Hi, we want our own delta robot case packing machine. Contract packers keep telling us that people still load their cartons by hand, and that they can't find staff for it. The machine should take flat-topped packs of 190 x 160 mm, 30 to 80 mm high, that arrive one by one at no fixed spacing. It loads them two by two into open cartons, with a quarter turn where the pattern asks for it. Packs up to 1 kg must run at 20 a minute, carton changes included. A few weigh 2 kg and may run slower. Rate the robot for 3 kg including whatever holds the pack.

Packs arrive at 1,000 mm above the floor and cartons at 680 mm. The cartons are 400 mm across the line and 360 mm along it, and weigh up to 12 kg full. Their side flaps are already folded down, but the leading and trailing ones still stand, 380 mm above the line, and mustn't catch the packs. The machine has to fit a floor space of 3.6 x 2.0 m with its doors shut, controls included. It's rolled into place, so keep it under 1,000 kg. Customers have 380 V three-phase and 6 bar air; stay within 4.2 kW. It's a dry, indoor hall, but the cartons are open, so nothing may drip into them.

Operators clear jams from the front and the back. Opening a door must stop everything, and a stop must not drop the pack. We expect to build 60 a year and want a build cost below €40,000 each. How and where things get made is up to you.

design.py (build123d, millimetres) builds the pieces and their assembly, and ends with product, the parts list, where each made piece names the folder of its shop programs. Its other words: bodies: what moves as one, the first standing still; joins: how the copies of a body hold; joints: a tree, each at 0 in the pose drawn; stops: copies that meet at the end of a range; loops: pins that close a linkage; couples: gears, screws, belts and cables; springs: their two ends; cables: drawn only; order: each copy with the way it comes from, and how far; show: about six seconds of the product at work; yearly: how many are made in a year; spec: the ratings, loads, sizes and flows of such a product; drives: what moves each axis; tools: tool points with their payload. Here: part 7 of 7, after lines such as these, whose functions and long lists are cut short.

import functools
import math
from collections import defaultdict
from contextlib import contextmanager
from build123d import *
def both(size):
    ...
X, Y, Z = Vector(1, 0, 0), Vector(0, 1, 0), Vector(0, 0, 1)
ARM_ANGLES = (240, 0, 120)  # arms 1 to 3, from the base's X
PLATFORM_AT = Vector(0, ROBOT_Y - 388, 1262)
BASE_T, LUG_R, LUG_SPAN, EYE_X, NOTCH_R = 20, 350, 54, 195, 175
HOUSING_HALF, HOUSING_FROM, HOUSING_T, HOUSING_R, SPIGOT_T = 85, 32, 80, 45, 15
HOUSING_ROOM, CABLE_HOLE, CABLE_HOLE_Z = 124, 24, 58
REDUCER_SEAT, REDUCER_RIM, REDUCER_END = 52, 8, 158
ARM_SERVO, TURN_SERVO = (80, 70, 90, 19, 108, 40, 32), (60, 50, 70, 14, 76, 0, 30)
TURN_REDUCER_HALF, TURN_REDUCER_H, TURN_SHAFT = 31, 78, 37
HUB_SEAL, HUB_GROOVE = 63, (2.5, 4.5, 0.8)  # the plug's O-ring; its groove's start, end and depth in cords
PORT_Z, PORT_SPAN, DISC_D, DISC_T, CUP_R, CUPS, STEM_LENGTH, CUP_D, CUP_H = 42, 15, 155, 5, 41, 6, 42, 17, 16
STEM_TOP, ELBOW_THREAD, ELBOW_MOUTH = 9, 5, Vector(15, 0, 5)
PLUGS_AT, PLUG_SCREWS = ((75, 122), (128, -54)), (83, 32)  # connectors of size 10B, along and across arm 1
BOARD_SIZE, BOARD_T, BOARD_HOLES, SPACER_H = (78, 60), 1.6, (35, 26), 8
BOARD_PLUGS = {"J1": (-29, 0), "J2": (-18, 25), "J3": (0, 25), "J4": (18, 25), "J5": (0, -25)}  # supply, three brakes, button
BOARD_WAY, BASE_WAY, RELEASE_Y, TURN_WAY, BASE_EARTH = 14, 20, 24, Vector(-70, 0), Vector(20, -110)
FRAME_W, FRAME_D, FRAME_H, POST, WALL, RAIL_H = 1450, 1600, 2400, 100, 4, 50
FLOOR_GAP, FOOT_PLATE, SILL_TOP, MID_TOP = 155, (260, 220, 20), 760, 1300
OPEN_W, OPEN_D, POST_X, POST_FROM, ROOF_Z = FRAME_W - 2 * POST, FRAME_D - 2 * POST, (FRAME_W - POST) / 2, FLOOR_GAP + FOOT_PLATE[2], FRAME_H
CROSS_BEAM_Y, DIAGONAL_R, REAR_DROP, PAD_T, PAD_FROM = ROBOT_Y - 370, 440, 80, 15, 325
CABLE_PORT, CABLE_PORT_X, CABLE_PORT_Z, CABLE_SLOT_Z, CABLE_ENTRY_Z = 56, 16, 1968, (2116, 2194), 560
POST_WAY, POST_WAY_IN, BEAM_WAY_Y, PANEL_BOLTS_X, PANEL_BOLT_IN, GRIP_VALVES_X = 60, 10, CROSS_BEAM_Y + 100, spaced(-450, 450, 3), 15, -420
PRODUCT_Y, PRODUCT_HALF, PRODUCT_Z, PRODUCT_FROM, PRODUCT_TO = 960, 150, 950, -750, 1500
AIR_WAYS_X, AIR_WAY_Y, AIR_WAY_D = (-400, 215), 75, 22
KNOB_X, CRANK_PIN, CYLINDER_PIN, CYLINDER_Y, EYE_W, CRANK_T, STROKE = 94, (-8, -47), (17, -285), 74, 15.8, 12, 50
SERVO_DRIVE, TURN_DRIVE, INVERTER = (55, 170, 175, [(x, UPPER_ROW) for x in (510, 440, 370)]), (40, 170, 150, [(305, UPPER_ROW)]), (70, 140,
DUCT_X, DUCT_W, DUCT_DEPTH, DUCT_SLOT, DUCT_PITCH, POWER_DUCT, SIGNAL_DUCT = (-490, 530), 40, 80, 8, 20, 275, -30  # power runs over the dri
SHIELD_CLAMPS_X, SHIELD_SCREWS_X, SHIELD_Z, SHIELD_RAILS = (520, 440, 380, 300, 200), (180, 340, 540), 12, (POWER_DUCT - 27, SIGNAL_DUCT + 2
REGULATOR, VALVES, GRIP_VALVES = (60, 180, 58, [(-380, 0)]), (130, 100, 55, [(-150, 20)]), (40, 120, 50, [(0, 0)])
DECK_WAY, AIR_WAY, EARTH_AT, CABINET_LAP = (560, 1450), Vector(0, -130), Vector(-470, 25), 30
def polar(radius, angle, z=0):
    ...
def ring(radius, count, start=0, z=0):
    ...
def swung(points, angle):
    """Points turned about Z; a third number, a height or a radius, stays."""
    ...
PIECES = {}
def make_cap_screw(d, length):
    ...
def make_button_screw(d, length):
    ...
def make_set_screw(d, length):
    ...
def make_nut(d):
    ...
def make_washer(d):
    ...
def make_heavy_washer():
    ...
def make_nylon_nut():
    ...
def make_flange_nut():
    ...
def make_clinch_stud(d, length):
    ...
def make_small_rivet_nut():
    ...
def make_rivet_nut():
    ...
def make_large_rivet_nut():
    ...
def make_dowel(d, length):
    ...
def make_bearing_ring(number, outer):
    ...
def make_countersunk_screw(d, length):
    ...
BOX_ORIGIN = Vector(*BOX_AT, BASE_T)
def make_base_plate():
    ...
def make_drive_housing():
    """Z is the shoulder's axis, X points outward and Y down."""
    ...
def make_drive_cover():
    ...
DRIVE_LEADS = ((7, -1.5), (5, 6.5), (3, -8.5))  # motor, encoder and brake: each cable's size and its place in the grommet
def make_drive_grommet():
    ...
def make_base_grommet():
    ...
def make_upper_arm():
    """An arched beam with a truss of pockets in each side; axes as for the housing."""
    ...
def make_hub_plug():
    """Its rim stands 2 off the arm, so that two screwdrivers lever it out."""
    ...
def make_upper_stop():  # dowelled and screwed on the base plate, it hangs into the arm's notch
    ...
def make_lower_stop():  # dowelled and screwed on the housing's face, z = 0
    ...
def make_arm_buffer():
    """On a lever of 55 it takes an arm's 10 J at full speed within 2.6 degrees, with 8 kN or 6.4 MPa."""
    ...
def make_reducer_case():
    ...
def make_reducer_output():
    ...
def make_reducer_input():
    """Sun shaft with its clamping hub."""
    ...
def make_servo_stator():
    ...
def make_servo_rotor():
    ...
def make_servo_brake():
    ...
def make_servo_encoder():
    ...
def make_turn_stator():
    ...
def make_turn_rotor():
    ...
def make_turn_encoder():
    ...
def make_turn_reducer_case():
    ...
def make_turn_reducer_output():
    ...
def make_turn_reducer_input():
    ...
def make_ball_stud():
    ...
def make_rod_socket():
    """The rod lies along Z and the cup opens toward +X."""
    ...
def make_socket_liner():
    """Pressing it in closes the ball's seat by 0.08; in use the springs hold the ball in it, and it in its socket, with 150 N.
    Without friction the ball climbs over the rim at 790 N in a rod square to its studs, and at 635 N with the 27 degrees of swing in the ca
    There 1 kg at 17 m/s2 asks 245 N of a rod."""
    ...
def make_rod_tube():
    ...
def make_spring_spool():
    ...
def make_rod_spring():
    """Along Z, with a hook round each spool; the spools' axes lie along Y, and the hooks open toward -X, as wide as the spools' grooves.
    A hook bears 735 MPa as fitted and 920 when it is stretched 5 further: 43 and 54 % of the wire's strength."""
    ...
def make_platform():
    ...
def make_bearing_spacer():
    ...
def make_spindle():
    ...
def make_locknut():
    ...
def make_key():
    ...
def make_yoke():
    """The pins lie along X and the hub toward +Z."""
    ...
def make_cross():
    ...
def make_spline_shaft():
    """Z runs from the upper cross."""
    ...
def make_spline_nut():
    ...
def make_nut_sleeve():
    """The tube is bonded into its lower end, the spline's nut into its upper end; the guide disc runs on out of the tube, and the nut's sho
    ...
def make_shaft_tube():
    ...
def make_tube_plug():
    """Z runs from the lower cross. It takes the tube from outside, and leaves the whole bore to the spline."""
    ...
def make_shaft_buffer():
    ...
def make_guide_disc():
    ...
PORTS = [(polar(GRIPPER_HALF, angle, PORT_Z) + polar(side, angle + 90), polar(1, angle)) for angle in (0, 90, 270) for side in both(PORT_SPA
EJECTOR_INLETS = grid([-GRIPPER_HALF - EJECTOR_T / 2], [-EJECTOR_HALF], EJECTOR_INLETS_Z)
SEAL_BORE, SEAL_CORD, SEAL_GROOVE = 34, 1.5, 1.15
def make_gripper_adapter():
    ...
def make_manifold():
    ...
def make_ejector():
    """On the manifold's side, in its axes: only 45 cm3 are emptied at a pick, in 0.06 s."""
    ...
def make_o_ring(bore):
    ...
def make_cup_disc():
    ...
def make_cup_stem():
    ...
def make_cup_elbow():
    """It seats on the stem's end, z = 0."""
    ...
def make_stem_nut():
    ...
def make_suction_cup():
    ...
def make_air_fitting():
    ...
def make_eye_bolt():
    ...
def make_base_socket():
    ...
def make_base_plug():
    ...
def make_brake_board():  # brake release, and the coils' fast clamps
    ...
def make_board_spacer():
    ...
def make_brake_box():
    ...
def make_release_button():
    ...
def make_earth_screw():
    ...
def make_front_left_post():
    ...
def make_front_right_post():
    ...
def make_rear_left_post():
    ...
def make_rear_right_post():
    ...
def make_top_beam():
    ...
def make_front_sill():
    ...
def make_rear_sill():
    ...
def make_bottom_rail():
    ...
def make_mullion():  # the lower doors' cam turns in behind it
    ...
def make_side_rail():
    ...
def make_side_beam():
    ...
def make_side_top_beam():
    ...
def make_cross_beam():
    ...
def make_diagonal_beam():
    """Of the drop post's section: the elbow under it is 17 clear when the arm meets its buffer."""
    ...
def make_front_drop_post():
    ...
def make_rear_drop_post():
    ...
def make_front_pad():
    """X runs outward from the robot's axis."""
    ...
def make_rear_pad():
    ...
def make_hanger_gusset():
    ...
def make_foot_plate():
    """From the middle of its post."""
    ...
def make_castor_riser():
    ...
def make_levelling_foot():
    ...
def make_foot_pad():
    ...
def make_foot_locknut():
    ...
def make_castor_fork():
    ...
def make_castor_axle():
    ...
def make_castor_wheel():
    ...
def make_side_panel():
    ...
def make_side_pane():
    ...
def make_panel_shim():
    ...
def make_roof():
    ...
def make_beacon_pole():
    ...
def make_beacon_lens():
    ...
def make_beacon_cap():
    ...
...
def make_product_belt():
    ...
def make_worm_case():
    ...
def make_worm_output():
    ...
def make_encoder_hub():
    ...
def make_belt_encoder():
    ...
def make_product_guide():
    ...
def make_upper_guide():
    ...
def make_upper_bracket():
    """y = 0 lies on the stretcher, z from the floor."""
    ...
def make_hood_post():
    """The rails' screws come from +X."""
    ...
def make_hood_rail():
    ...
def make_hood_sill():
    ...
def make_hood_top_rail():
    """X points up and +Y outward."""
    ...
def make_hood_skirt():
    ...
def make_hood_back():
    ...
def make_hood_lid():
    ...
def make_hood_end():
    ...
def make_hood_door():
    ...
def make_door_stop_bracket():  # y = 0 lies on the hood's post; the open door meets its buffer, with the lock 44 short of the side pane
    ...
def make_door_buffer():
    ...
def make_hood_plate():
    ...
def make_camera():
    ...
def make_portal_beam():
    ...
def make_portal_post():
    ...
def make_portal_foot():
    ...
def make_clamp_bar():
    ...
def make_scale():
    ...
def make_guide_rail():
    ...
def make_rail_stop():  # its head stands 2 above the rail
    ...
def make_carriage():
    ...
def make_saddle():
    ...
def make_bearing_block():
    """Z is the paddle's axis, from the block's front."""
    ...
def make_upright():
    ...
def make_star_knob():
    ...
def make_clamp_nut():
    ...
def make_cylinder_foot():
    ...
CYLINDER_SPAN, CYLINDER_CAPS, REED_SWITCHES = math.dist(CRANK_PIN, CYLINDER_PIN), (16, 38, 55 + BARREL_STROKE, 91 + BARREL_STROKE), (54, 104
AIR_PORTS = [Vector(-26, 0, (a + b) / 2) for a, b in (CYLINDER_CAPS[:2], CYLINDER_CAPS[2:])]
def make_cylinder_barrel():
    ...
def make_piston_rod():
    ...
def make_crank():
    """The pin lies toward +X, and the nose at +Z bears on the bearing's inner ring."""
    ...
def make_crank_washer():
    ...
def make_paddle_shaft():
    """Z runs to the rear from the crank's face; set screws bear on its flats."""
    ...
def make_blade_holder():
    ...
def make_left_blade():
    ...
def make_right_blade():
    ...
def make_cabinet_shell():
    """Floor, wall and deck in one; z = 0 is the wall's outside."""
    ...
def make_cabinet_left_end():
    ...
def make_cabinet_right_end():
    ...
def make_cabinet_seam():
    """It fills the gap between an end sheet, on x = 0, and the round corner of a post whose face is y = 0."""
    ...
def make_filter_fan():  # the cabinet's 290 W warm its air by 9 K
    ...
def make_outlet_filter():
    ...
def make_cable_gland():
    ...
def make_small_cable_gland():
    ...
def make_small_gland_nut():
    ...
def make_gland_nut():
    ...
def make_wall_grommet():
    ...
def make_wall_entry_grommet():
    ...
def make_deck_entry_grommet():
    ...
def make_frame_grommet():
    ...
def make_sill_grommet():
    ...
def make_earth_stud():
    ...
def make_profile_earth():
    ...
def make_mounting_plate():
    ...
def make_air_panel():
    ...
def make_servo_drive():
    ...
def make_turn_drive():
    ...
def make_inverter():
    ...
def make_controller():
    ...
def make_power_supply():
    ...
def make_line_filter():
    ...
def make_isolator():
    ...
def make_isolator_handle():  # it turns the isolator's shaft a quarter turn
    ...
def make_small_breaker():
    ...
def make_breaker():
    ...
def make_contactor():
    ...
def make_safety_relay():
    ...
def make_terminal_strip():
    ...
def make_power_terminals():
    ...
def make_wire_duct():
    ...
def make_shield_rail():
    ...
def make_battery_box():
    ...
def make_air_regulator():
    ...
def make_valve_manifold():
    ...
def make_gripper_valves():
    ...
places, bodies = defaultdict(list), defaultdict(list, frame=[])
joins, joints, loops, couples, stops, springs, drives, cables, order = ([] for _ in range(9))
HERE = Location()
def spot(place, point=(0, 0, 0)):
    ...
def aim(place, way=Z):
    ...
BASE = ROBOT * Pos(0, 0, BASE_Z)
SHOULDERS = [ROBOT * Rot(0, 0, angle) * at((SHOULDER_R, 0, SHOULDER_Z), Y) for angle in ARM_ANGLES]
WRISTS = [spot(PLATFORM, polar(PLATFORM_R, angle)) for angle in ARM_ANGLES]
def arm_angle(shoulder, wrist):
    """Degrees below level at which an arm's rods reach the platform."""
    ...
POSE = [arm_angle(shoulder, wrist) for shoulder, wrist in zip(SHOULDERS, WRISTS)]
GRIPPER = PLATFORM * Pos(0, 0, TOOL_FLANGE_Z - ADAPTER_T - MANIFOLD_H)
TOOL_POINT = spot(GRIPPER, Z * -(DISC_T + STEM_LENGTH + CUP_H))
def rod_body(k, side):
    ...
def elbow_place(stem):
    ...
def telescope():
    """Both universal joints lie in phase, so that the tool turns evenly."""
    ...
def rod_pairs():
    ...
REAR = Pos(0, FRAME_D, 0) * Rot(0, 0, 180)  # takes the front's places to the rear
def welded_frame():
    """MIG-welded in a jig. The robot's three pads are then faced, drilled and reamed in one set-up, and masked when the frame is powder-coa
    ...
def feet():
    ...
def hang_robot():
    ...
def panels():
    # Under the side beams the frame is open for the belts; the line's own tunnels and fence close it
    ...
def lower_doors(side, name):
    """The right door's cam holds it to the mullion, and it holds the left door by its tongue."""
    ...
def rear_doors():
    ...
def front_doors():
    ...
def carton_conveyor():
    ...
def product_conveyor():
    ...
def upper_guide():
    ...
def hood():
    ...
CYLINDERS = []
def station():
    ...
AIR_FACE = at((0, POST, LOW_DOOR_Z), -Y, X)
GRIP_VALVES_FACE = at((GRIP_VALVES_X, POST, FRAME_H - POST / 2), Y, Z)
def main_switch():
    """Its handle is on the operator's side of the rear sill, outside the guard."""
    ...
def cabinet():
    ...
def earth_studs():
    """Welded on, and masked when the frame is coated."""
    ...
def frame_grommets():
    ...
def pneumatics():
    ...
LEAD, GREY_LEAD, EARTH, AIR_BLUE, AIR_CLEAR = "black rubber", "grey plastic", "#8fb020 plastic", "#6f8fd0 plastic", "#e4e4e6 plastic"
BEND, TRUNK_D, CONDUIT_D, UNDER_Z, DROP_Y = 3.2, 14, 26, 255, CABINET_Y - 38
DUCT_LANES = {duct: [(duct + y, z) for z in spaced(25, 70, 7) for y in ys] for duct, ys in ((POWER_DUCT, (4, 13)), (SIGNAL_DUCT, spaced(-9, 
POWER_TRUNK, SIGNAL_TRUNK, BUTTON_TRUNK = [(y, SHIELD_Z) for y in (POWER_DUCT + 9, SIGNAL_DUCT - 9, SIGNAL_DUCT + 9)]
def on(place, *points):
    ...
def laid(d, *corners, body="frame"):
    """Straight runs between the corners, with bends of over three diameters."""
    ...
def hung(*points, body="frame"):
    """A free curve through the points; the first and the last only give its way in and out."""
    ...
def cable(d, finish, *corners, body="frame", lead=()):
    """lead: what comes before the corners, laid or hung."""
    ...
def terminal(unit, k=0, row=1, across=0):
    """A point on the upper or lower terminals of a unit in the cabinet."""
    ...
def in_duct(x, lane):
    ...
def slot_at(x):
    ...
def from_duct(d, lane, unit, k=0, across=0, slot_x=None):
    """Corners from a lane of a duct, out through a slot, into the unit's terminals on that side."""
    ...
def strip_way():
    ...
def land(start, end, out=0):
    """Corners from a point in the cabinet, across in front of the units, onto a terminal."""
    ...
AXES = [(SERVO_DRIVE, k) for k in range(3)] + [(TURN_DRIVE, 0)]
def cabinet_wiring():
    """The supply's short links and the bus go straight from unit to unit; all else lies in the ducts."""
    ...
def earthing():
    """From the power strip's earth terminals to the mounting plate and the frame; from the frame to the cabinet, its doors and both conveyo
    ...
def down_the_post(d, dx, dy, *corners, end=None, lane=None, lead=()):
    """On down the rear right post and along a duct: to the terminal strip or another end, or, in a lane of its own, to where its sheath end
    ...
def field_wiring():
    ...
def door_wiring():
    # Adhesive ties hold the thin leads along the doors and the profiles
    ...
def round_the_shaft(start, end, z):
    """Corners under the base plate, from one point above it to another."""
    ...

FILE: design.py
def robot_wiring():
    plugs, board = [Vector(*swung([p], ARM_ANGLES[0])[0], BASE_T + 17) for p in PLUGS_AT], BOX_ORIGIN + Z * (SPACER_H + BOARD_T)
    # Each trunk holds four shielded cables, which run on unbroken from the end of its sheath, through a shield clamp, to their drives
    for plug, dx, x, lane, d in zip(plugs, both(8), (78, 62), (POWER_TRUNK, SIGNAL_TRUNK), (7, 5)):
        top, hole, fork = spot(BASE, plug + Z * 82), Vector(POST_X + dx, BEAM_WAY_Y, FRAME_H - POST / 2), SHIELD_CLAMPS_X[3] - 50
        down_the_post(TRUNK_D, dx, dx + 10, top, top + Z * 66, (x, CROSS_BEAM_Y + 140, 2288), (x, CROSS_BEAM_Y - 90, 2288), (x + 50, 150 + dx, 2345), (480, 155 + dx, 2345), (590 + dx, 265, 2245), hole - Z * 100, hole, end=fork, lane=lane)
        for (unit, k), clamp in zip(AXES, SHIELD_CLAMPS_X):
            cable(d, LEAD, in_duct(fork, lane), *from_duct(d, lane, unit, k, 8, clamp))
    cable(3.5, LEAD, in_duct(fork, POWER_TRUNK), *from_duct(3.5, POWER_TRUNK, TURN_DRIVE, 0, -2, SHIELD_CLAMPS_X[3] - DUCT_PITCH))  # the brake board's 24 V pair, which joins the control lead at this drive

    def from_board(plug, lane):
        socket = board + Vector(BOARD_PLUGS[plug])
        return [socket, socket + Z * 16, board + lane + Z * 16]

    lanes, lead_out = ring(4.2, 4), polar(1, ARM_ANGLES[0])
    for k, shoulder in enumerate(SHOULDERS):
        z, face, into_base = HOUSING_FROM + CABLE_HOLE_Z, REDUCER_END + ARM_SERVO[4], BASE.inverse() * shoulder
        runs = (([plugs[0] + lead_out * (12 - 9 * k)], [(-50, -1.5, face - 34)]),
                ([plugs[1] + lead_out * (12 - 9 * k)], [(-52, 16, 150), (-48, 16, face), (-46, 5, face + 28), (-46, 5, face + ARM_SERVO[5] + 6)]),
                (from_board(f"J{k + 2}", lanes[k]), [(-54, -15, 150), (-54, -15, face + 20), (-40, -15, face + 20)]))
        for (d, y), (start, inside) in zip(DRIVE_LEADS, runs):
            way = round_the_shaft(start[-1], spot(into_base, (-HOUSING_HALF - 45 - y, y, z)), -20 - 2 * d)
            cable(d, LEAD, *on(BASE, *start[:-1], *way), *on(shoulder, (-50, y, z), *inside))
    for d, plug, y, socket in ((7, plugs[0], -5, (-44, TURN_SERVO[4] - 20)), (5, plugs[1], 5, (-40, TURN_SERVO[4] + 16))):
        z = BASE_T + TURN_REDUCER_H + socket[1]
        cable(d, LEAD, *on(BASE, *round_the_shaft(plug + lead_out * 21, TURN_WAY + Vector(0, y, z), -45), (socket[0], y, z)))
    start = from_board("J1", lanes[3])
    cable(3.5, LEAD, *on(BASE, *start[:-1], *round_the_shaft(start[-1], plugs[0] - lead_out * 18, -16)))
    for pole in both(X * 1.25):  # from the button round the board's edge
        socket, contact, edge = board + Vector(BOARD_PLUGS["J5"]) + pole, BOX_ORIGIN + Vector(0, RELEASE_Y, -6) + pole, BOX_ORIGIN + Vector(-10, BOARD_SIZE[1] / 2 + 1.6) + pole
        cable(1.6, GREY_LEAD, *on(BASE, contact, contact + Z * 9, edge + Z * 3, edge + Z * 33, Vector(socket.X, socket.Y, edge.Z + 33), socket))
    pin = plugs[0] - lead_out * 26
    cable(3, EARTH, *on(BASE, pin, (pin.X, pin.Y, -20), BASE_EARTH - Z * 20, BASE_EARTH - Z * 4.8))


def control_lead():
    """24 V, quick stop and both channels of safe torque off: from the terminal strip to the first inverter, and looped on from unit to unit."""
    lane, chain = DUCT_LANES[SIGNAL_DUCT].pop(0), [(INVERTER, 1), (INVERTER, 0)] + AXES[::-1]
    slot_x = slot_at(INVERTER[3][1][0] - 12) - 1  # at the slot's far side, which leaves room for the bend
    cable(5, GREY_LEAD, *from_duct(5, lane, *strip_way())[::-1], *from_duct(5, lane, *chain[0], -12, slot_x))
    for a, b in zip(chain, chain[1:]):
        start = terminal(*a, -1, 12)
        cable(5, GREY_LEAD, start, *land(start, terminal(*b, -1, -12)))


CONDUIT_HANGING = [(-450, 685, 2290), (-448, 690, 2260), (-435, 715, 2160), (-444, 715, 2052), (-471, 690, 1954), (-480, 610, 1815), (-429, 510, 1738), (-332, 390, 1720), (-230, 260, 1751)]
CONDUIT_ON_ROD = [CONDUIT_HANGING[-1], (-146, 175, 1818), (-96, 120, 1930), (-92, 105, 2010), (-118, 115, 2082), (-166, 145, 2082), (-185, 175, 2005), (-174, 190, 1905), (-148, 200, 1805), (-116, 220, 1600), (-92, 238, 1440), (-104, 245, 1355), (-134, 260, 1275), (-124, 275, 1217), (-92, 288, 1193), (-60, 300, 1189)]


def air_lines():
    def face(unit, across, up):
        return spot(AIR_FACE, (unit[3][0][0] + across, unit[3][0][1] + up, 25))

    inlet, way = face(REGULATOR, 0, -REGULATOR[1] / 2), spot(AIR_FACE, AIR_WAY - X * 8)
    cable(8, AIR_BLUE, (-FRAME_W / 2, POST + 45, UNDER_Z), (way.X, POST + 45, UNDER_Z), way + Y * 45, (way.X, inlet.Y, way.Z), (inlet.X, inlet.Y, way.Z), inlet)
    cable(8, AIR_BLUE, face(REGULATOR, REGULATOR[0] / 2, 20), face(VALVES, -VALVES[0] / 2, 0))
    cable(4, LEAD, face(REGULATOR, REGULATOR[0] / 2, -10), face(VALVES, -VALVES[0] / 2, -30))
    for (body, place), hole_x, side, bows in zip(CYLINDERS, AIR_WAYS_X, both(1), ([(-303, 70, 890), (-335, 72, 825)], [(262, 58, 900), (250, 55, 835)])):
        starts = [(6, AIR_BLUE, AIR_PORTS[1] - Z * 16, -Z), (6, LEAD, AIR_PORTS[0] - Z * 16, -Z), (3, LEAD, Vector(-14, 3 * side, REED_SWITCHES[0] + 4), Y * side)]
        for k, ((d, finish, start, out), lane) in enumerate(zip(starts, ring(5, 3))):
            hole, valve = Vector(hole_x, AIR_WAY_Y, SILL_TOP) + lane, face(VALVES, side * (50 - 14 * k), VALVES[1] / 2)
            lead = [[body, spot(place, start), aim(place, out)]] + (hung(spot(place, start), *bows, hole) if k == 0 else [])
            cable(d, finish, hole, (hole.X, hole.Y, 610 - 12 * k), (valve.X, valve.Y, 610 - 12 * k), valve, lead=lead)
    valves = spot(GRIP_VALVES_FACE, Z * GRIP_VALVES[2])
    for d, finish, dx, start in ((8, AIR_BLUE, -8, [face(REGULATOR, -REGULATOR[0] / 2, 60)]), (6, LEAD, 8, [face(VALVES, -VALVES[0] / 2, 35), face(VALVES, -110, 35), (-300, 75, CABLE_ENTRY_Z + 8)])):
        x, z, y = dx - POST_X, CABLE_ENTRY_Z + dx, POST / 2 + POST_WAY_IN
        end = valves + Vector(-48, 0, dx)
        cable(d, finish, *start, (-520, y, z), (x, y, z), (x, y, FRAME_H - POST / 2), (x, BEAM_WAY_Y, FRAME_H - POST / 2), (x, BEAM_WAY_Y, 2255), (-590 + dx, 280, 2245), (-520 + dx, 245, 2335), end + Y * 60, end)
    conduit = hung(*CONDUIT_HANGING) + hung(*CONDUIT_ON_ROD, body=rod_body(0, -1))
    cable(CONDUIT_D, LEAD, lead=conduit)
    for dz, inlet, y in zip(both(6), EJECTOR_INLETS, (-78, -86)):  # supply and blow-off, each with a loop of 300, of which half a turn takes 220
        wrap = [(-60, y + 8, 8), (60, y, 8), (60, y, inlet.Z), (inlet.X, y, inlet.Z)]
        start = valves + Vector(48, 0, dz)
        lead = laid(4, start, start + Y * 60, (-480, 270, 2285 + dz), (-470, 620, 2285 + dz)) + conduit
        cable(4, AIR_CLEAR, *on(GRIPPER, *wrap, inlet - Y * 15), body="spindle", lead=lead)
    stems = ring(CUP_R, CUPS)
    for (port, out), stem in zip(PORTS, stems):
        round_corner = [polar(72, 150, PORT_Z / 2)] * (stem is stems[3])
        cable(4, AIR_CLEAR, *on(GRIPPER, port + out * 15, port + out * 45, *round_corner), *on(elbow_place(stem), ELBOW_MOUTH + X * 22, ELBOW_MOUTH), body="spindle")


# ---------------------------------------------------------------- The order of assembly
welded_frame()
earth_studs()
feet()
frame_grommets()
lower_doors(HERE, "front")
lower_doors(REAR, "rear")
main_switch()
cabinet()
pneumatics()
hang_robot()
telescope()
rod_pairs()
rear_doors()
product_conveyor()
carton_conveyor()
upper_guide()
station()
panels()
hood()
front_doors()
cabinet_wiring()
earthing()
field_wiring()
door_wiring()
robot_wiring()
control_lead()
air_lines()


def reach(x, y, z, turn=0):
    """The joints' values that bring the platform to a place."""
    moves = {f"shoulder {k + 1}": round(arm_angle(SHOULDERS[k], WRISTS[k] - PLATFORM_AT + Vector(x, y, z)) - POSE[k], 2) for k in range(3)}
    return {**moves, "tool turn": turn}


if __name__ == "__main__":
    assembly = Compound(children=[
        *[place * make_front_left_post() for place in places["Front left post"]],  # Front left post
        *[place * make_bottom_rail() for place in places["Bottom rail"]],  # Bottom rail
        *[place * make_front_sill() for place in places["Front sill"]],  # Front sill
        *[place * make_mullion() for place in places["Mullion"]],  # Mullion
        *[place * make_top_beam() for place in places["Top beam"]],  # Top beam
        *[place * make_front_right_post() for place in places["Front right post"]],  # Front right post
        *[place * make_foot_plate() for place in places["Foot plate"]],  # Foot plate
        *[place * make_side_rail() for place in places["Side rail"]],  # Side rail
        *[place * make_side_beam() for place in places["Side beam"]],  # Side beam
        *[place * make_side_top_beam() for place in places["Side top beam"]],  # Side top beam
        *[place * make_rear_right_post() for place in places["Rear right post"]],  # Rear right post
        *[place * make_rear_sill() for place in places["Rear sill"]],  # Rear sill

        *[place * make_rear_left_post() for place in places["Rear left post"]],  # Rear left post
        *[place * make_large_rivet_nut() for place in places["Large rivet nut"]],  # Large rivet nut
        *[place * make_rivet_nut() for place in places["Rivet nut"]],  # Rivet nut
        *[place * make_cross_beam() for place in places["Cross beam"]],  # Cross beam
        *[place * make_front_drop_post() for place in places["Front drop post"]],  # Front drop post
        *[place * make_front_pad() for place in places["Front pad"]],  # Front pad
        *[place * make_diagonal_beam() for place in places["Diagonal beam"]],  # Diagonal beam
        *[place * make_rear_drop_post() for place in places["Rear drop post"]],  # Rear drop post
        *[place * make_rear_pad() for place in places["Rear pad"]],  # Rear pad
        *[place * make_hanger_gusset() for place in places["Hanger gusset"]],  # Hanger gusset
        *[place * make_earth_stud() for place in places["Earth stud"]],  # Earth stud
        *[place * make_levelling_foot() for place in places["Levelling foot"]],  # Levelling foot
        *[place * make_foot_pad() for place in places["Foot pad"]],  # Foot pad
        *[place * make_foot_locknut() for place in places["Foot locknut"]],  # Foot locknut
        *[place * make_castor_riser() for place in places["Castor riser"]],  # Castor riser
        *[place * make_castor_wheel() for place in places["Castor wheel"]],  # Castor wheel
        *[place * make_castor_fork() for place in places["Castor fork"]],  # Castor fork
        *[place * make_castor_axle() for place in places["Castor axle"]],  # Castor axle
        *[place * make_cap_screw(8, 60) for place in places["Cap screw M8x60"]],  # Cap screw M8x60
        *[place * make_frame_grommet() for place in places["Frame grommet"]],  # Frame grommet
        *[place * make_sill_grommet() for place in places["Sill grommet"]],  # Sill grommet
        *[place * make_lower_left_door() for place in places["Lower left door"]],  # Lower left door
        *[place * make_door_corner() for place in places["Door corner"]],  # Door corner
        *[place * make_lower_strike() for place in places["Lower strike"]],  # Lower strike
        *[place * make_door_tongue() for place in places["Door tongue"]],  # Door tongue
        *[place * make_pivot_washer() for place in places["Pivot washer"]],  # Pivot washer
        *[place * make_door_catch() for place in places["Door catch"]],  # Door catch
        *[place * make_button_screw(4, 8) for place in places["Button screw M4x8"]],  # Button screw M4x8
        *[place * make_door_pivot() for place in places["Door pivot"]],  # Door pivot
        *[place * make_top_door_pivot() for place in places["Top door pivot"]],  # Top door pivot
        *[place * make_lower_right_door() for place in places["Lower right door"]],  # Lower right door
        *[place * make_lock_case() for place in places["Lock case"]],  # Lock case
        *[place * make_lock_handle() for place in places["Lock handle"]],  # Lock handle
        *[place * make_lock_clamp() for place in places["Lock clamp"]],  # Lock clamp
        *[place * make_lock_cam() for place in places["Lock cam"]],  # Lock cam
        *[place * make_button_screw(5, 10) for place in places["Button screw M5x10"]],  # Button screw M5x10
        *[place * make_door_seal() for place in places["Door seal"]],  # Door seal
        *[place * make_isolator() for place in places["Isolator"]],  # Isolator
        *[place * make_isolator_handle() for place in places["Isolator handle"]],  # Isolator handle
        *[place * make_button_screw(4, 10) for place in places["Button screw M4x10"]],  # Button screw M4x10
        *[place * make_cabinet_shell() for place in places["Cabinet shell"]],  # Cabinet shell
        *[place * make_cabinet_left_end() for place in places["Cabinet left end"]],  # Cabinet left end
        *[place * make_small_cable_gland() for place in places["Small cable gland"]],  # Small cable gland
        *[place * make_small_gland_nut() for place in places["Small gland nut"]],  # Small gland nut
        *[place * make_cabinet_right_end() for place in places["Cabinet right end"]],  # Cabinet right end
        *[place * make_cable_gland() for place in places["Cable gland"]],  # Cable gland
        *[place * make_gland_nut() for place in places["Gland nut"]],  # Gland nut
        *[place * make_clinch_stud(5, 25) for place in places["Clinch stud M5x25"]],  # Clinch stud M5x25
        *[place * make_wall_entry_grommet() for place in places["Wall entry grommet"]],  # Wall entry grommet
        *[place * make_deck_entry_grommet() for place in places["Deck entry grommet"]],  # Deck entry grommet
        *[place * make_spacer() for place in places["Spacer"]],  # Spacer
        *[place * make_mounting_plate() for place in places["Mounting plate"]],  # Mounting plate
        *[place * make_servo_drive() for place in places["Servo drive"]],  # Servo drive
        *[place * make_turn_drive() for place in places["Turn drive"]],  # Turn drive
        *[place * make_inverter() for place in places["Inverter"]],  # Inverter
        *[place * make_controller() for place in places["Controller"]],  # Controller
        *[place * make_power_supply() for place in places["Power supply"]],  # Power supply
        *[place * make_line_filter() for place in places["Line filter"]],  # Line filter
        *[place * make_breaker() for place in places["Breaker"]],  # Breaker
        *[place * make_small_breaker() for place in places["Small breaker"]],  # Small breaker
        *[place * make_contactor() for place in places["Contactor"]],  # Contactor
        *[place * make_safety_relay() for place in places["Safety relay"]],  # Safety relay
        *[place * make_battery_box() for place in places["Battery box"]],  # Battery box
        *[place * make_terminal_strip() for place in places["Terminal strip"]],  # Terminal strip
        *[place * make_power_terminals() for place in places["Power terminals"]],  # Power terminals
        *[place * make_shield_rail() for place in places["Shield rail"]],  # Shield rail
        *[place * make_wire_duct() for place in places["Wire duct"]],  # Wire duct
        *[place * make_earth_screw() for place in places["Earth screw"]],  # Earth screw
        *[place * make_nut(5) for place in places["Nut M5"]],  # Nut M5
        *[place * make_outlet_filter() for place in places["Outlet filter"]],  # Outlet filter
        *[place * make_button_screw(4, 12) for place in places["Button screw M4x12"]],  # Button screw M4x12
        *[place * make_flange_nut() for place in places["Flange nut"]],  # Flange nut
        *[place * make_filter_fan() for place in places["Filter fan"]],  # Filter fan
        *[place * make_cabinet_seam() for place in places["Cabinet seam"]],  # Cabinet seam
        *[place * make_air_panel() for place in places["Air panel"]],  # Air panel
        *[place * make_wall_grommet() for place in places["Wall grommet"]],  # Wall grommet
        *[place * make_clinch_stud(4, 12) for place in places["Clinch stud M4x12"]],  # Clinch stud M4x12
        *[place * make_air_regulator() for place in places["Air regulator"]],  # Air regulator
        *[place * make_valve_manifold() for place in places["Valve manifold"]],  # Valve manifold
        *[place * make_gripper_valves() for place in places["Gripper valves"]],  # Gripper valves
        *[place * make_base_plate() for place in places["Base plate"]],  # Base plate
        *[place * make_turn_reducer_output() for place in places["Turn reducer output"]],  # Turn reducer output
        *[place * make_turn_reducer_input() for place in places["Turn reducer input"]],  # Turn reducer input
        *[place * make_turn_reducer_case() for place in places["Turn reducer case"]],  # Turn reducer case
        *[place * make_cap_screw(5, 30) for place in places["Cap screw M5x30"]],  # Cap screw M5x30
        *[place * make_turn_stator() for place in places["Turn stator"]],  # Turn stator
        *[place * make_turn_rotor() for place in places["Turn rotor"]],  # Turn rotor
        *[place * make_turn_encoder() for place in places["Turn encoder"]],  # Turn encoder
        *[place * make_cap_screw(5, 16) for place in places["Cap screw M5x16"]],  # Cap screw M5x16
        *[place * make_cap_screw(4, 12) for place in places["Cap screw M4x12"]],  # Cap screw M4x12
        *[place * make_drive_housing() for place in places["Drive housing"]],  # Drive housing
        *[place * make_dowel(8, 24) for place in places["Dowel 8x24"]],  # Dowel 8x24
        *[place * make_lower_stop() for place in places["Lower stop"]],  # Lower stop
        *[place * make_arm_buffer() for place in places["Arm buffer"]],  # Arm buffer
        *[place * make_drive_grommet() for place in places["Drive grommet"]],  # Drive grommet
        *[place * make_reducer_case() for place in places["Reducer case"]],  # Reducer case
        *[place * make_reducer_output() for place in places["Reducer output"]],  # Reducer output
        *[place * make_reducer_input() for place in places["Reducer input"]],  # Reducer input
        *[place * make_cap_screw(5, 20) for place in places["Cap screw M5x20"]],  # Cap screw M5x20
        *[place * make_servo_stator() for place in places["Servo stator"]],  # Servo stator
        *[place * make_servo_rotor() for place in places["Servo rotor"]],  # Servo rotor
        *[place * make_servo_brake() for place in places["Servo brake"]],  # Servo brake
        *[place * make_servo_encoder() for place in places["Servo encoder"]],  # Servo encoder
        *[place * make_cap_screw(6, 20) for place in places["Cap screw M6x20"]],  # Cap screw M6x20
        *[place * make_dowel(6, 16) for place in places["Dowel 6x16"]],  # Dowel 6x16
        *[place * make_upper_arm() for place in places["Upper arm"]],  # Upper arm
        *[place * make_cap_screw(6, 25) for place in places["Cap screw M6x25"]],  # Cap screw M6x25
        *[place * make_hub_plug() for place in places["Hub plug"]],  # Hub plug
        *[place * make_o_ring(HUB_SEAL) for place in places["Hub seal"]],  # Hub seal
        *[place * make_ball_stud() for place in places["Ball stud"]],  # Ball stud
        *[place * make_drive_cover() for place in places["Drive cover"]],  # Drive cover
        *[place * make_cap_screw(8, 30) for place in places["Cap screw M8x30"]],  # Cap screw M8x30
        *[place * make_upper_stop() for place in places["Upper stop"]],  # Upper stop
        *[place * make_cap_screw(8, 35) for place in places["Cap screw M8x35"]],  # Cap screw M8x35
        *[place * make_eye_bolt() for place in places["Eye bolt"]],  # Eye bolt
        *[place * make_base_socket() for place in places["Base socket"]],  # Base socket
        *[place * make_base_plug() for place in places["Base plug"]],  # Base plug
        *[place * make_base_grommet() for place in places["Base grommet"]],  # Base grommet
        *[place * make_release_button() for place in places["Release button"]],  # Release button
        *[place * make_board_spacer() for place in places["Board spacer"]],  # Board spacer
        *[place * make_brake_board() for place in places["Brake board"]],  # Brake board
        *[place * make_cap_screw(3, 6) for place in places["Cap screw M3x6"]],  # Cap screw M3x6
        *[place * make_brake_box() for place in places["Brake box"]],  # Brake box
        *[place * make_cap_screw(4, 50) for place in places["Cap screw M4x50"]],  # Cap screw M4x50
        *[place * make_washer(12) for place in places["Washer M12"]],  # Washer M12
        *[place * make_cap_screw(12, 35) for place in places["Cap screw M12x35"]],  # Cap screw M12x35
        *[place * make_cap_screw(12, 55) for place in places["Cap screw M12x55"]],  # Cap screw M12x55
        *[place * make_nylon_nut() for place in places["Nylon nut M12"]],  # Nylon nut M12
        *[place * make_nut_sleeve() for place in places["Nut sleeve"]],  # Nut sleeve
        *[place * make_spline_nut() for place in places["Spline nut"]],  # Spline nut
        *[place * make_spline_shaft() for place in places["Spline shaft"]],  # Spline shaft
        *[place * make_guide_disc() for place in places["Guide disc"]],  # Guide disc
        *[place * make_countersunk_screw(6, 20) for place in places["Countersunk screw M6x20"]],  # Countersunk screw M6x20
        *[place * make_shaft_tube() for place in places["Shaft tube"]],  # Shaft tube
        *[place * make_tube_plug() for place in places["Tube plug"]],  # Tube plug
        *[place * make_shaft_buffer() for place in places["Shaft buffer"]],  # Shaft buffer
        *[place * make_key() for place in places["Key"]],  # Key
        *[place * make_yoke() for place in places["Yoke"]],  # Yoke
        *[place * make_cross() for place in places["Cross"]],  # Cross
        *[place * make_set_screw(5, 6) for place in places["Set screw M5x6"]],  # Set screw M5x6
        *[place * make_platform() for place in places["Platform"]],  # Platform
        *[place * make_bearing_ring(7002, True) for place in places["Bearing 7002 outer ring"]],  # Bearing 7002 outer ring
        *[place * make_bearing_ring(7002, False) for place in places["Bearing 7002 inner ring"]],  # Bearing 7002 inner ring
        *[place * make_bearing_spacer() for place in places["Bearing spacer"]],  # Bearing spacer
        *[place * make_spindle() for place in places["Spindle"]],  # Spindle
        *[place * make_locknut() for place in places["Locknut"]],  # Locknut
        *[place * make_gripper_adapter() for place in places["Gripper adapter"]],  # Gripper adapter
        *[place * make_dowel(5, 12) for place in places["Dowel 5x12"]],  # Dowel 5x12
        *[place * make_cap_screw(5, 12) for place in places["Cap screw M5x12"]],  # Cap screw M5x12
        *[place * make_manifold() for place in places["Manifold"]],  # Manifold
        *[place * make_o_ring(SEAL_BORE) for place in places["Manifold seal"]],  # Manifold seal
        *[place * make_cup_disc() for place in places["Cup disc"]],  # Cup disc
        *[place * make_cap_screw(5, 80) for place in places["Cap screw M5x80"]],  # Cap screw M5x80
        *[place * make_air_fitting() for place in places["Air fitting"]],  # Air fitting
        *[place * make_cup_stem() for place in places["Cup stem"]],  # Cup stem
        *[place * make_suction_cup() for place in places["Suction cup"]],  # Suction cup
        *[place * make_stem_nut() for place in places["Thin nut M6"]],  # Thin nut M6
        *[place * make_cup_elbow() for place in places["Cup elbow"]],  # Cup elbow
        *[place * make_ejector() for place in places["Ejector"]],  # Ejector
        *[place * make_cap_screw(4, 30) for place in places["Cap screw M4x30"]],  # Cap screw M4x30
        *[place * make_rod_tube() for place in places["Rod tube"]],  # Rod tube
        *[place * make_rod_socket() for place in places["Rod socket"]],  # Rod socket
        *[place * make_socket_liner() for place in places["Socket liner"]],  # Socket liner
        *[place * make_spring_spool() for place in places["Spring spool"]],  # Spring spool
        *[place * make_button_screw(4, 16) for place in places["Button screw M4x16"]],  # Button screw M4x16
        *[place * make_rod_spring() for place in places["Rod spring"]],  # Rod spring
        *[place * make_frame_switch() for place in places["Frame switch"]],  # Frame switch
        *[place * make_right_door() for place in places["Right door"]],  # Right door
        *[place * make_hinge_strip() for place in places["Hinge strip"]],  # Hinge strip
        *[place * make_catch_strike() for place in places["Catch strike"]],  # Catch strike
        *[place * make_door_pane() for place in places["Door pane"]],  # Door pane
        *[place * make_door_strip() for place in places["Door strip"]],  # Door strip
        *[place * make_door_tag() for place in places["Door tag"]],  # Door tag
        *[place * make_tag_nut() for place in places["Tag nut"]],  # Tag nut
        *[place * make_handle_standoff() for place in places["Handle standoff"]],  # Handle standoff
        *[place * make_handle_bar() for place in places["Handle bar"]],  # Handle bar
        *[place * make_cap_screw(6, 55) for place in places["Cap screw M6x55"]],  # Cap screw M6x55
        *[place * make_handle_plug() for place in places["Handle plug"]],  # Handle plug
        *[place * make_post_leaf() for place in places["Post leaf"]],  # Post leaf
        *[place * make_door_leaf() for place in places["Door leaf"]],  # Door leaf
        *[place * make_control_door() for place in places["Control door"]],  # Control door
        *[place * make_keyboard_tray() for place in places["Keyboard tray"]],  # Keyboard tray
        *[place * make_monitor() for place in places["Monitor"]],  # Monitor
        *[place * make_monitor_cover() for place in places["Monitor cover"]],  # Monitor cover
        *[place * make_lead_clamp() for place in places["Lead clamp"]],  # Lead clamp
        *[place * make_tie_mount() for place in places["Tie mount"]],  # Tie mount
        *[place * make_control_plate() for place in places["Control plate"]],  # Control plate
        *[place * make_touch_screen() for place in places["Touch screen"]],  # Touch screen
        *[place * make_stop_button() for place in places["Stop button"]],  # Stop button
        *[place * make_panel_button() for place in places["Panel button"]],  # Panel button
        *[place * make_button_nut() for place in places["Button nut"]],  # Button nut
        *[place * make_product_stretcher() for place in places["Product stretcher"]],  # Product stretcher
        *[place * make_slot_nut() for place in places["Slot nut"]],  # Slot nut
        *[place * make_small_slot_nut() for place in places["Small slot nut"]],  # Small slot nut
        *[place * make_product_leg() for place in places["Product leg"]],  # Product leg
        *[place * make_cap_screw(8, 90) for place in places["Cap screw M8x90"]],  # Cap screw M8x90
        *[place * make_leg_shoe() for place in places["Leg shoe"]],  # Leg shoe
        *[place * make_cap_screw(8, 25) for place in places["Cap screw M8x25"]],  # Cap screw M8x25
        *[place * make_product_front_beam() for place in places["Product front beam"]],  # Product front beam
        *[place * make_product_nip_guard() for place in places["Product nip guard"]],  # Product nip guard
        *[place * make_button_screw(8, 12) for place in places["Button screw M8x12"]],  # Button screw M8x12
        *[place * make_brace() for place in places["Brace"]],  # Brace
        *[place * make_brace_link() for place in places["Brace link"]],  # Brace link
        *[place * make_product_cross_bar() for place in places["Product cross bar"]],  # Product cross bar
        *[place * make_slider_bed() for place in places["Slider bed"]],  # Slider bed
        *[place * make_countersunk_screw(5, 12) for place in places["Countersunk screw M5x12"]],  # Countersunk screw M5x12
        *[place * make_product_shaft() for place in places["Product shaft"]],  # Product shaft
        *[place * make_drive_roller() for place in places["Drive roller"]],  # Drive roller
        *[place * make_set_screw(8, 10) for place in places["Set screw M8x10"]],  # Set screw M8x10
        *[place * make_product_idler() for place in places["Product idler"]],  # Product idler
        *[place * make_bearing_ring(6004, True) for place in places["Bearing 6004 outer ring"]],  # Bearing 6004 outer ring
        *[place * make_bearing_ring(6004, False) for place in places["Bearing 6004 inner ring"]],  # Bearing 6004 inner ring
        *[place * make_product_axle() for place in places["Product axle"]],  # Product axle
        *[place * make_product_belt() for place in places["Product belt"]],  # Product belt
        *[place * make_product_rear_beam() for place in places["Product rear beam"]],  # Product rear beam
        *[place * make_cap_screw(8, 50) for place in places["Cap screw M8x50"]],  # Cap screw M8x50
        *[place * make_head_plate() for place in places["Head plate"]],  # Head plate
        *[place * make_axle_block() for place in places["Axle block"]],  # Axle block
        *[place * make_end_plate() for place in places["End plate"]],  # End plate
        *[place * make_button_screw(8, 20) for place in places["Button screw M8x20"]],  # Button screw M8x20
        *[place * make_set_screw(6, 25) for place in places["Set screw M6x25"]],  # Set screw M6x25
        *[place * make_hub_key() for place in places["Hub key"]],  # Hub key
        *[place * make_worm_case() for place in places["Worm case"]],  # Worm case
        *[place * make_worm_output() for place in places["Worm output"]],  # Worm output
        *[place * make_set_screw(6, 6) for place in places["Set screw M6x6"]],  # Set screw M6x6
        *[place * make_belt_encoder() for place in places["Belt encoder"]],  # Belt encoder
        *[place * make_encoder_hub() for place in places["Encoder hub"]],  # Encoder hub
        *[place * make_set_screw(4, 6) for place in places["Set screw M4x6"]],  # Set screw M4x6
        *[place * make_product_guide() for place in places["Product guide"]],  # Product guide
        *[place * make_station_sensor() for place in places["Station sensor"]],  # Station sensor
        *[place * make_heavy_washer() for place in places["Heavy washer"]],  # Heavy washer
        *[place * make_stand_tie() for place in places["Stand tie"]],  # Stand tie
        *[place * make_stand_leg() for place in places["Stand leg"]],  # Stand leg
        *[place * make_leg_plate() for place in places["Leg plate"]],  # Leg plate
        *[place * make_stand_foot() for place in places["Stand foot"]],  # Stand foot
        *[place * make_stand_spindle() for place in places["Stand spindle"]],  # Stand spindle
        *[place * make_nut(12) for place in places["Nut M12"]],  # Nut M12
        *[place * make_stand_top() for place in places["Stand top"]],  # Stand top
        *[place * make_wide_end_cap() for place in places["Wide end cap"]],  # Wide end cap
        *[place * make_stand_bracket() for place in places["Stand bracket"]],  # Stand bracket
        *[place * make_stand_stretcher() for place in places["Stand stretcher"]],  # Stand stretcher
        *[place * make_carton_front_beam() for place in places["Carton front beam"]],  # Carton front beam
        *[place * make_carton_nip_guard() for place in places["Carton nip guard"]],  # Carton nip guard
        *[place * make_tail_nip_guard() for place in places["Tail nip guard"]],  # Tail nip guard
        *[place * make_carton_cross_bar() for place in places["Carton cross bar"]],  # Carton cross bar
        *[place * make_carrier_rail() for place in places["Carrier rail"]],  # Carrier rail
        *[place * make_button_screw(5, 35) for place in places["Button screw M5x35"]],  # Button screw M5x35
        *[place * make_wear_strip() for place in places["Wear strip"]],  # Wear strip
        *[place * make_countersunk_screw(5, 25) for place in places["Countersunk screw M5x25"]],  # Countersunk screw M5x25
        *[place * make_carton_shaft() for place in places["Carton shaft"]],  # Carton shaft
        *[place * make_wheel_key() for place in places["Wheel key"]],  # Wheel key
        *[place * make_belt_sprocket() for place in places["Belt sprocket"]],  # Belt sprocket
        *[place * make_carton_idler() for place in places["Carton idler"]],  # Carton idler
        *[place * make_carton_axle() for place in places["Carton axle"]],  # Carton axle
        *[place * make_axle_spacer() for place in places["Axle spacer"]],  # Axle spacer
        *[place * make_carton_belt() for place in places["Carton belt"]],  # Carton belt
        *[place * make_carton_rear_beam() for place in places["Carton rear beam"]],  # Carton rear beam
        *[place * make_motor_plate() for place in places["Motor plate"]],  # Motor plate
        *[place * make_tail_plate() for place in places["Tail plate"]],  # Tail plate
        *[place * make_tail_jack_screw() for place in places["Tail jack screw"]],  # Tail jack screw
        *[place * make_return_shoe() for place in places["Return shoe"]],  # Return shoe
        *[place * make_shoe_sleeve() for place in places["Shoe sleeve"]],  # Shoe sleeve
        *[place * make_cap_screw(8, 55) for place in places["Cap screw M8x55"]],  # Cap screw M8x55
        *[place * make_carton_head_plate() for place in places["Carton head plate"]],  # Carton head plate
        *[place * make_photocell() for place in places["Photocell"]],  # Photocell
        *[place * make_button_screw(5, 12) for place in places["Button screw M5x12"]],  # Button screw M5x12
        *[place * make_carton_guide() for place in places["Carton guide"]],  # Carton guide
        *[place * make_sensor_bar() for place in places["Sensor bar"]],  # Sensor bar
        *[place * make_button_screw(8, 16) for place in places["Button screw M8x16"]],  # Button screw M8x16
        *[place * make_button_screw(5, 8) for place in places["Button screw M5x8"]],  # Button screw M5x8
        *[place * make_stop_station() for place in places["Stop station"]],  # Stop station
        *[place * make_gearmotor_case() for place in places["Gearmotor case"]],  # Gearmotor case
        *[place * make_gearmotor_shaft() for place in places["Gearmotor shaft"]],  # Gearmotor shaft
        *[place * make_cap_screw(5, 25) for place in places["Cap screw M5x25"]],  # Cap screw M5x25
        *[place * make_chain_sprocket() for place in places["Chain sprocket"]],  # Chain sprocket
        *[place * make_chain_pinion() for place in places["Chain pinion"]],  # Chain pinion
        *[place * make_drive_chain() for place in places["Drive chain"]],  # Drive chain
        *[place * make_guard_band() for place in places["Guard band"]],  # Guard band
        *[place * make_guard_face() for place in places["Guard face"]],  # Guard face
        *[place * make_upper_bracket() for place in places["Upper bracket"]],  # Upper bracket
        *[place * make_upper_guide() for place in places["Upper guide"]],  # Upper guide
        *[place * make_portal_beam() for place in places["Portal beam"]],  # Portal beam
        *[place * make_portal_post() for place in places["Portal post"]],  # Portal post
        *[place * make_small_rivet_nut() for place in places["Small rivet nut"]],  # Small rivet nut
        *[place * make_clamp_bar() for place in places["Clamp bar"]],  # Clamp bar
        *[place * make_portal_foot() for place in places["Portal foot"]],  # Portal foot
        *[place * make_scale() for place in places["Scale"]],  # Scale
        *[place * make_guide_rail() for place in places["Guide rail"]],  # Guide rail
        *[place * make_carriage() for place in places["Carriage"]],  # Carriage
        *[place * make_rail_stop() for place in places["Rail stop"]],  # Rail stop
        *[place * make_saddle() for place in places["Saddle"]],  # Saddle
        *[place * make_bearing_block() for place in places["Bearing block"]],  # Bearing block
        *[place * make_bearing_ring(6001, True) for place in places["Bearing 6001 outer ring"]],  # Bearing 6001 outer ring
        *[place * make_bearing_ring(6001, False) for place in places["Bearing 6001 inner ring"]],  # Bearing 6001 inner ring
        *[place * make_upright() for place in places["Upright"]],  # Upright
        *[place * make_clamp_nut() for place in places["Clamp nut"]],  # Clamp nut
        *[place * make_dowel(6, 20) for place in places["Dowel 6x20"]],  # Dowel 6x20
        *[place * make_star_knob() for place in places["Star knob"]],  # Star knob
        *[place * make_cylinder_foot() for place in places["Cylinder foot"]],  # Cylinder foot
        *[place * make_paddle_shaft() for place in places["Paddle shaft"]],  # Paddle shaft
        *[place * make_blade_holder() for place in places["Blade holder"]],  # Blade holder
        *[place * make_set_screw(6, 8) for place in places["Set screw M6x8"]],  # Set screw M6x8
        *[place * make_left_blade() for place in places["Left blade"]],  # Left blade
        *[place * make_crank() for place in places["Crank"]],  # Crank
        *[place * make_crank_washer() for place in places["Crank washer"]],  # Crank washer
        *[place * make_button_screw(6, 12) for place in places["Button screw M6x12"]],  # Button screw M6x12
        *[place * make_set_screw(6, 16) for place in places["Set screw M6x16"]],  # Set screw M6x16
        *[place * make_cylinder_barrel() for place in places["Cylinder barrel"]],  # Cylinder barrel
        *[place * make_piston_rod() for place in places["Piston rod"]],  # Piston rod
        *[place * make_pivot_screw() for place in places["Pivot screw"]],  # Pivot screw
        *[place * make_right_blade() for place in places["Right blade"]],  # Right blade
        *[place * make_button_screw(6, 20) for place in places["Button screw M6x20"]],  # Button screw M6x20
        *[place * make_side_panel() for place in places["Side panel"]],  # Side panel
        *[place * make_side_pane() for place in places["Side pane"]],  # Side pane
        *[place * make_panel_shim() for place in places["Panel shim"]],  # Panel shim
        *[place * make_roof() for place in places["Roof"]],  # Roof
        *[place * make_beacon_pole() for place in places["Beacon pole"]],  # Beacon pole
        *[place * make_beacon_lens() for place in places["Beacon lens"]],  # Beacon lens
        *[place * make_beacon_cap() for place in places["Beacon cap"]],  # Beacon cap
        *[place * make_port_grommet() for place in places["Port grommet"]],  # Port grommet
        *[place * make_blind_grommet() for place in places["Blind grommet"]],  # Blind grommet
        *[place * make_pendant_hook() for place in places["Pendant hook"]],  # Pendant hook
        *[place * make_hood_rail() for place in places["Hood rail"]],  # Hood rail
        *[place * make_hood_skirt() for place in places["Hood skirt"]],  # Hood skirt
        *[place * make_hood_sill() for place in places["Hood sill"]],  # Hood sill
        *[place * make_hood_post() for place in places["Hood post"]],  # Hood post
        *[place * make_cap_screw(8, 45) for place in places["Cap screw M8x45"]],  # Cap screw M8x45
        *[place * make_hood_top_rail() for place in places["Hood top rail"]],  # Hood top rail
        *[place * make_end_cap() for place in places["End cap"]],  # End cap
        *[place * make_camera() for place in places["Camera"]],  # Camera
        *[place * make_hood_lid() for place in places["Hood lid"]],  # Hood lid
        *[place * make_hood_back() for place in places["Hood back"]],  # Hood back
        *[place * make_cap_screw(5, 8) for place in places["Cap screw M5x8"]],  # Cap screw M5x8
        *[place * make_hood_door() for place in places["Hood door"]],  # Hood door
        *[place * make_door_stop_bracket() for place in places["Door stop bracket"]],  # Door stop bracket
        *[place * make_door_buffer() for place in places["Door buffer"]],  # Door buffer
        *[place * make_hood_end() for place in places["Hood end"]],  # Hood end
        *[place * make_hood_plate() for place in places["Hood plate"]],  # Hood plate
        *[place * make_left_door() for place in places["Left door"]],  # Left door
        *[place * make_door_switch() for place in places["Door switch"]],  # Door switch
        *[place * make_button_screw(4, 20) for place in places["Button screw M4x20"]],  # Button screw M4x20
        *[place * make_door_magnet() for place in places["Door magnet"]],  # Door magnet
        *[place * make_profile_earth() for place in places["Profile earth"]],  # Profile earth
    ])

product = {
    "name": "Delta robot case packing cell",
    "yearly": 60,

    "pieces": {name: PIECES[name] for name in places},
    "bodies": bodies, "joins": joins, "joints": joints, "stops": stops, "loops": loops, "couples": couples, "springs": springs, "drives": drives,
    # 380 V, three phases, 16 A: mains lead, isolator, 16 A breaker, line filter, two contactors in series, power strip. The lead's earth goes to the strip, and on
    #   to the mounting plate, the frame, the cabinet and its doors, both conveyors, the robot's base, and through each motor's cable to its case.
    # 220 V (phase to neutral) from the strip: three 1 kW drives (7.6 A, peak 23 A), one on each phase, for the shoulder motors (5.5 A, peak 17 A) and one 400 W drive
    #   (2.8 A, peak 10 A) for the turn motor, through the power trunk (18 x 1 mm2) and the right plug; two inverters (2.5 A) for the belts' motors, each on its own cable.
    # 24 V 10 A: 4 A breaker, power supply, terminal strip. On its 4 A fuses: controller 1.7 A; monitor, touch screen and camera 2.2 A. On its 2 A fuses: safety relay,
    #   contactor coils and the drives' stop inputs 0.8 A; three brakes 1.2 A (control lead, each drive's brake output or the release button's pair, power trunk,
    #   brake board); valves, beacon and fan 0.5 A; sensors and guard switches 0.4 A.
    # 5 V 0.2 A from each drive: its motor's encoder, unbroken through the signal trunk and the left plug. 3.6 V from the battery box, a cell to each drive's encoder plug:
    #   the turn counters (0.06 mA each, five years without mains).
    # The safety relay reads three stop buttons (the control door's, and one at each end of the carton belt), the frame's switch over each of the four guard doors, and the
    #   switch between the front doors. Its instant contacts make the drives and inverters brake under power (an arm stands 0.08 s after the signal, in which a hand
    #   travels 130) and drop the air's dump valve; the drives' brake contacts then open, and the board's 33 V clamps let the brakes fall in within 0.03 s.
    #   After 0.2 s its delayed contacts drop both contactors and safe torque off. Both signals reach the drives and inverters through the strip and the control lead.
    # Air, 6 bar: regulator, dump valve, two valves and their cylinders. From the branch ahead of the dump valve, so that a stop drops no product: the gripper's valves,
    #   conduit, ejector, manifold, six cups with lips of 15. They pull 90 N at 85 % vacuum, which holds 1 kg at 17 m/s2 sideways, or 2.2 kg at 5 m/s2, with a safety of 2;
    #   each product's recipe sets its acceleration.
    "cables": cables,
    "order": order,
    "tools": [{"on": "Cup disc-1", "at": TOOL_POINT, "payload_kg": 3}],  # with the gripper; the bare robot's cycle 25-305-25 asks 55 N m at the peak with 1 kg in 0.6 s, and 96 with 0.1 kg in 0.4 s
    "show": [
        {"move": {**reach(0, 540, 1260), "carton belt": 300, "product belt": 200}, "seconds": 1},
        {"move": {**reach(280, PRODUCT_Y, 1260, -90), "left stroke": STROKE, "right stroke": STROKE, "product belt": 450}, "seconds": 0.9},
        {"move": {**reach(220, PRODUCT_Y, 1185, -90), "product belt": 530}, "seconds": 0.5},
        {"move": {**reach(100, 760, 1270, 0), "product belt": 700}, "seconds": 0.6},
        {"move": {**reach(-20, 320, 1240, 90), "product belt": 880}, "seconds": 0.7},
        {"move": {**reach(-20, 310, 875, 90), "product belt": 1050}, "seconds": 0.7},
        {"move": {**reach(-20, 320, 1240, 0), "product belt": 1220}, "seconds": 0.7},
        {"move": {**reach(*PLATFORM_AT), "left stroke": 0, "right stroke": 0, "carton belt": 500, "product belt": 1440}, "seconds": 0.9},
    ],
    "spec": {
        "grams": 850000, "volts": 380, "watts": 4200,
        "work": [{"drive": f"{name} stroke", "by": "fluid", "out": f"{name} paddle", "travel": 75, "newtons": 1000, "rated": 188} for name in ("left", "right")],
        "flows": [{"of": "air", "bar": 0.85, "in": spot(GRIPPER, PORTS[5][0]), "out": spot(GRIPPER, PORTS[0][0]), "bore": 2}],
    },
}
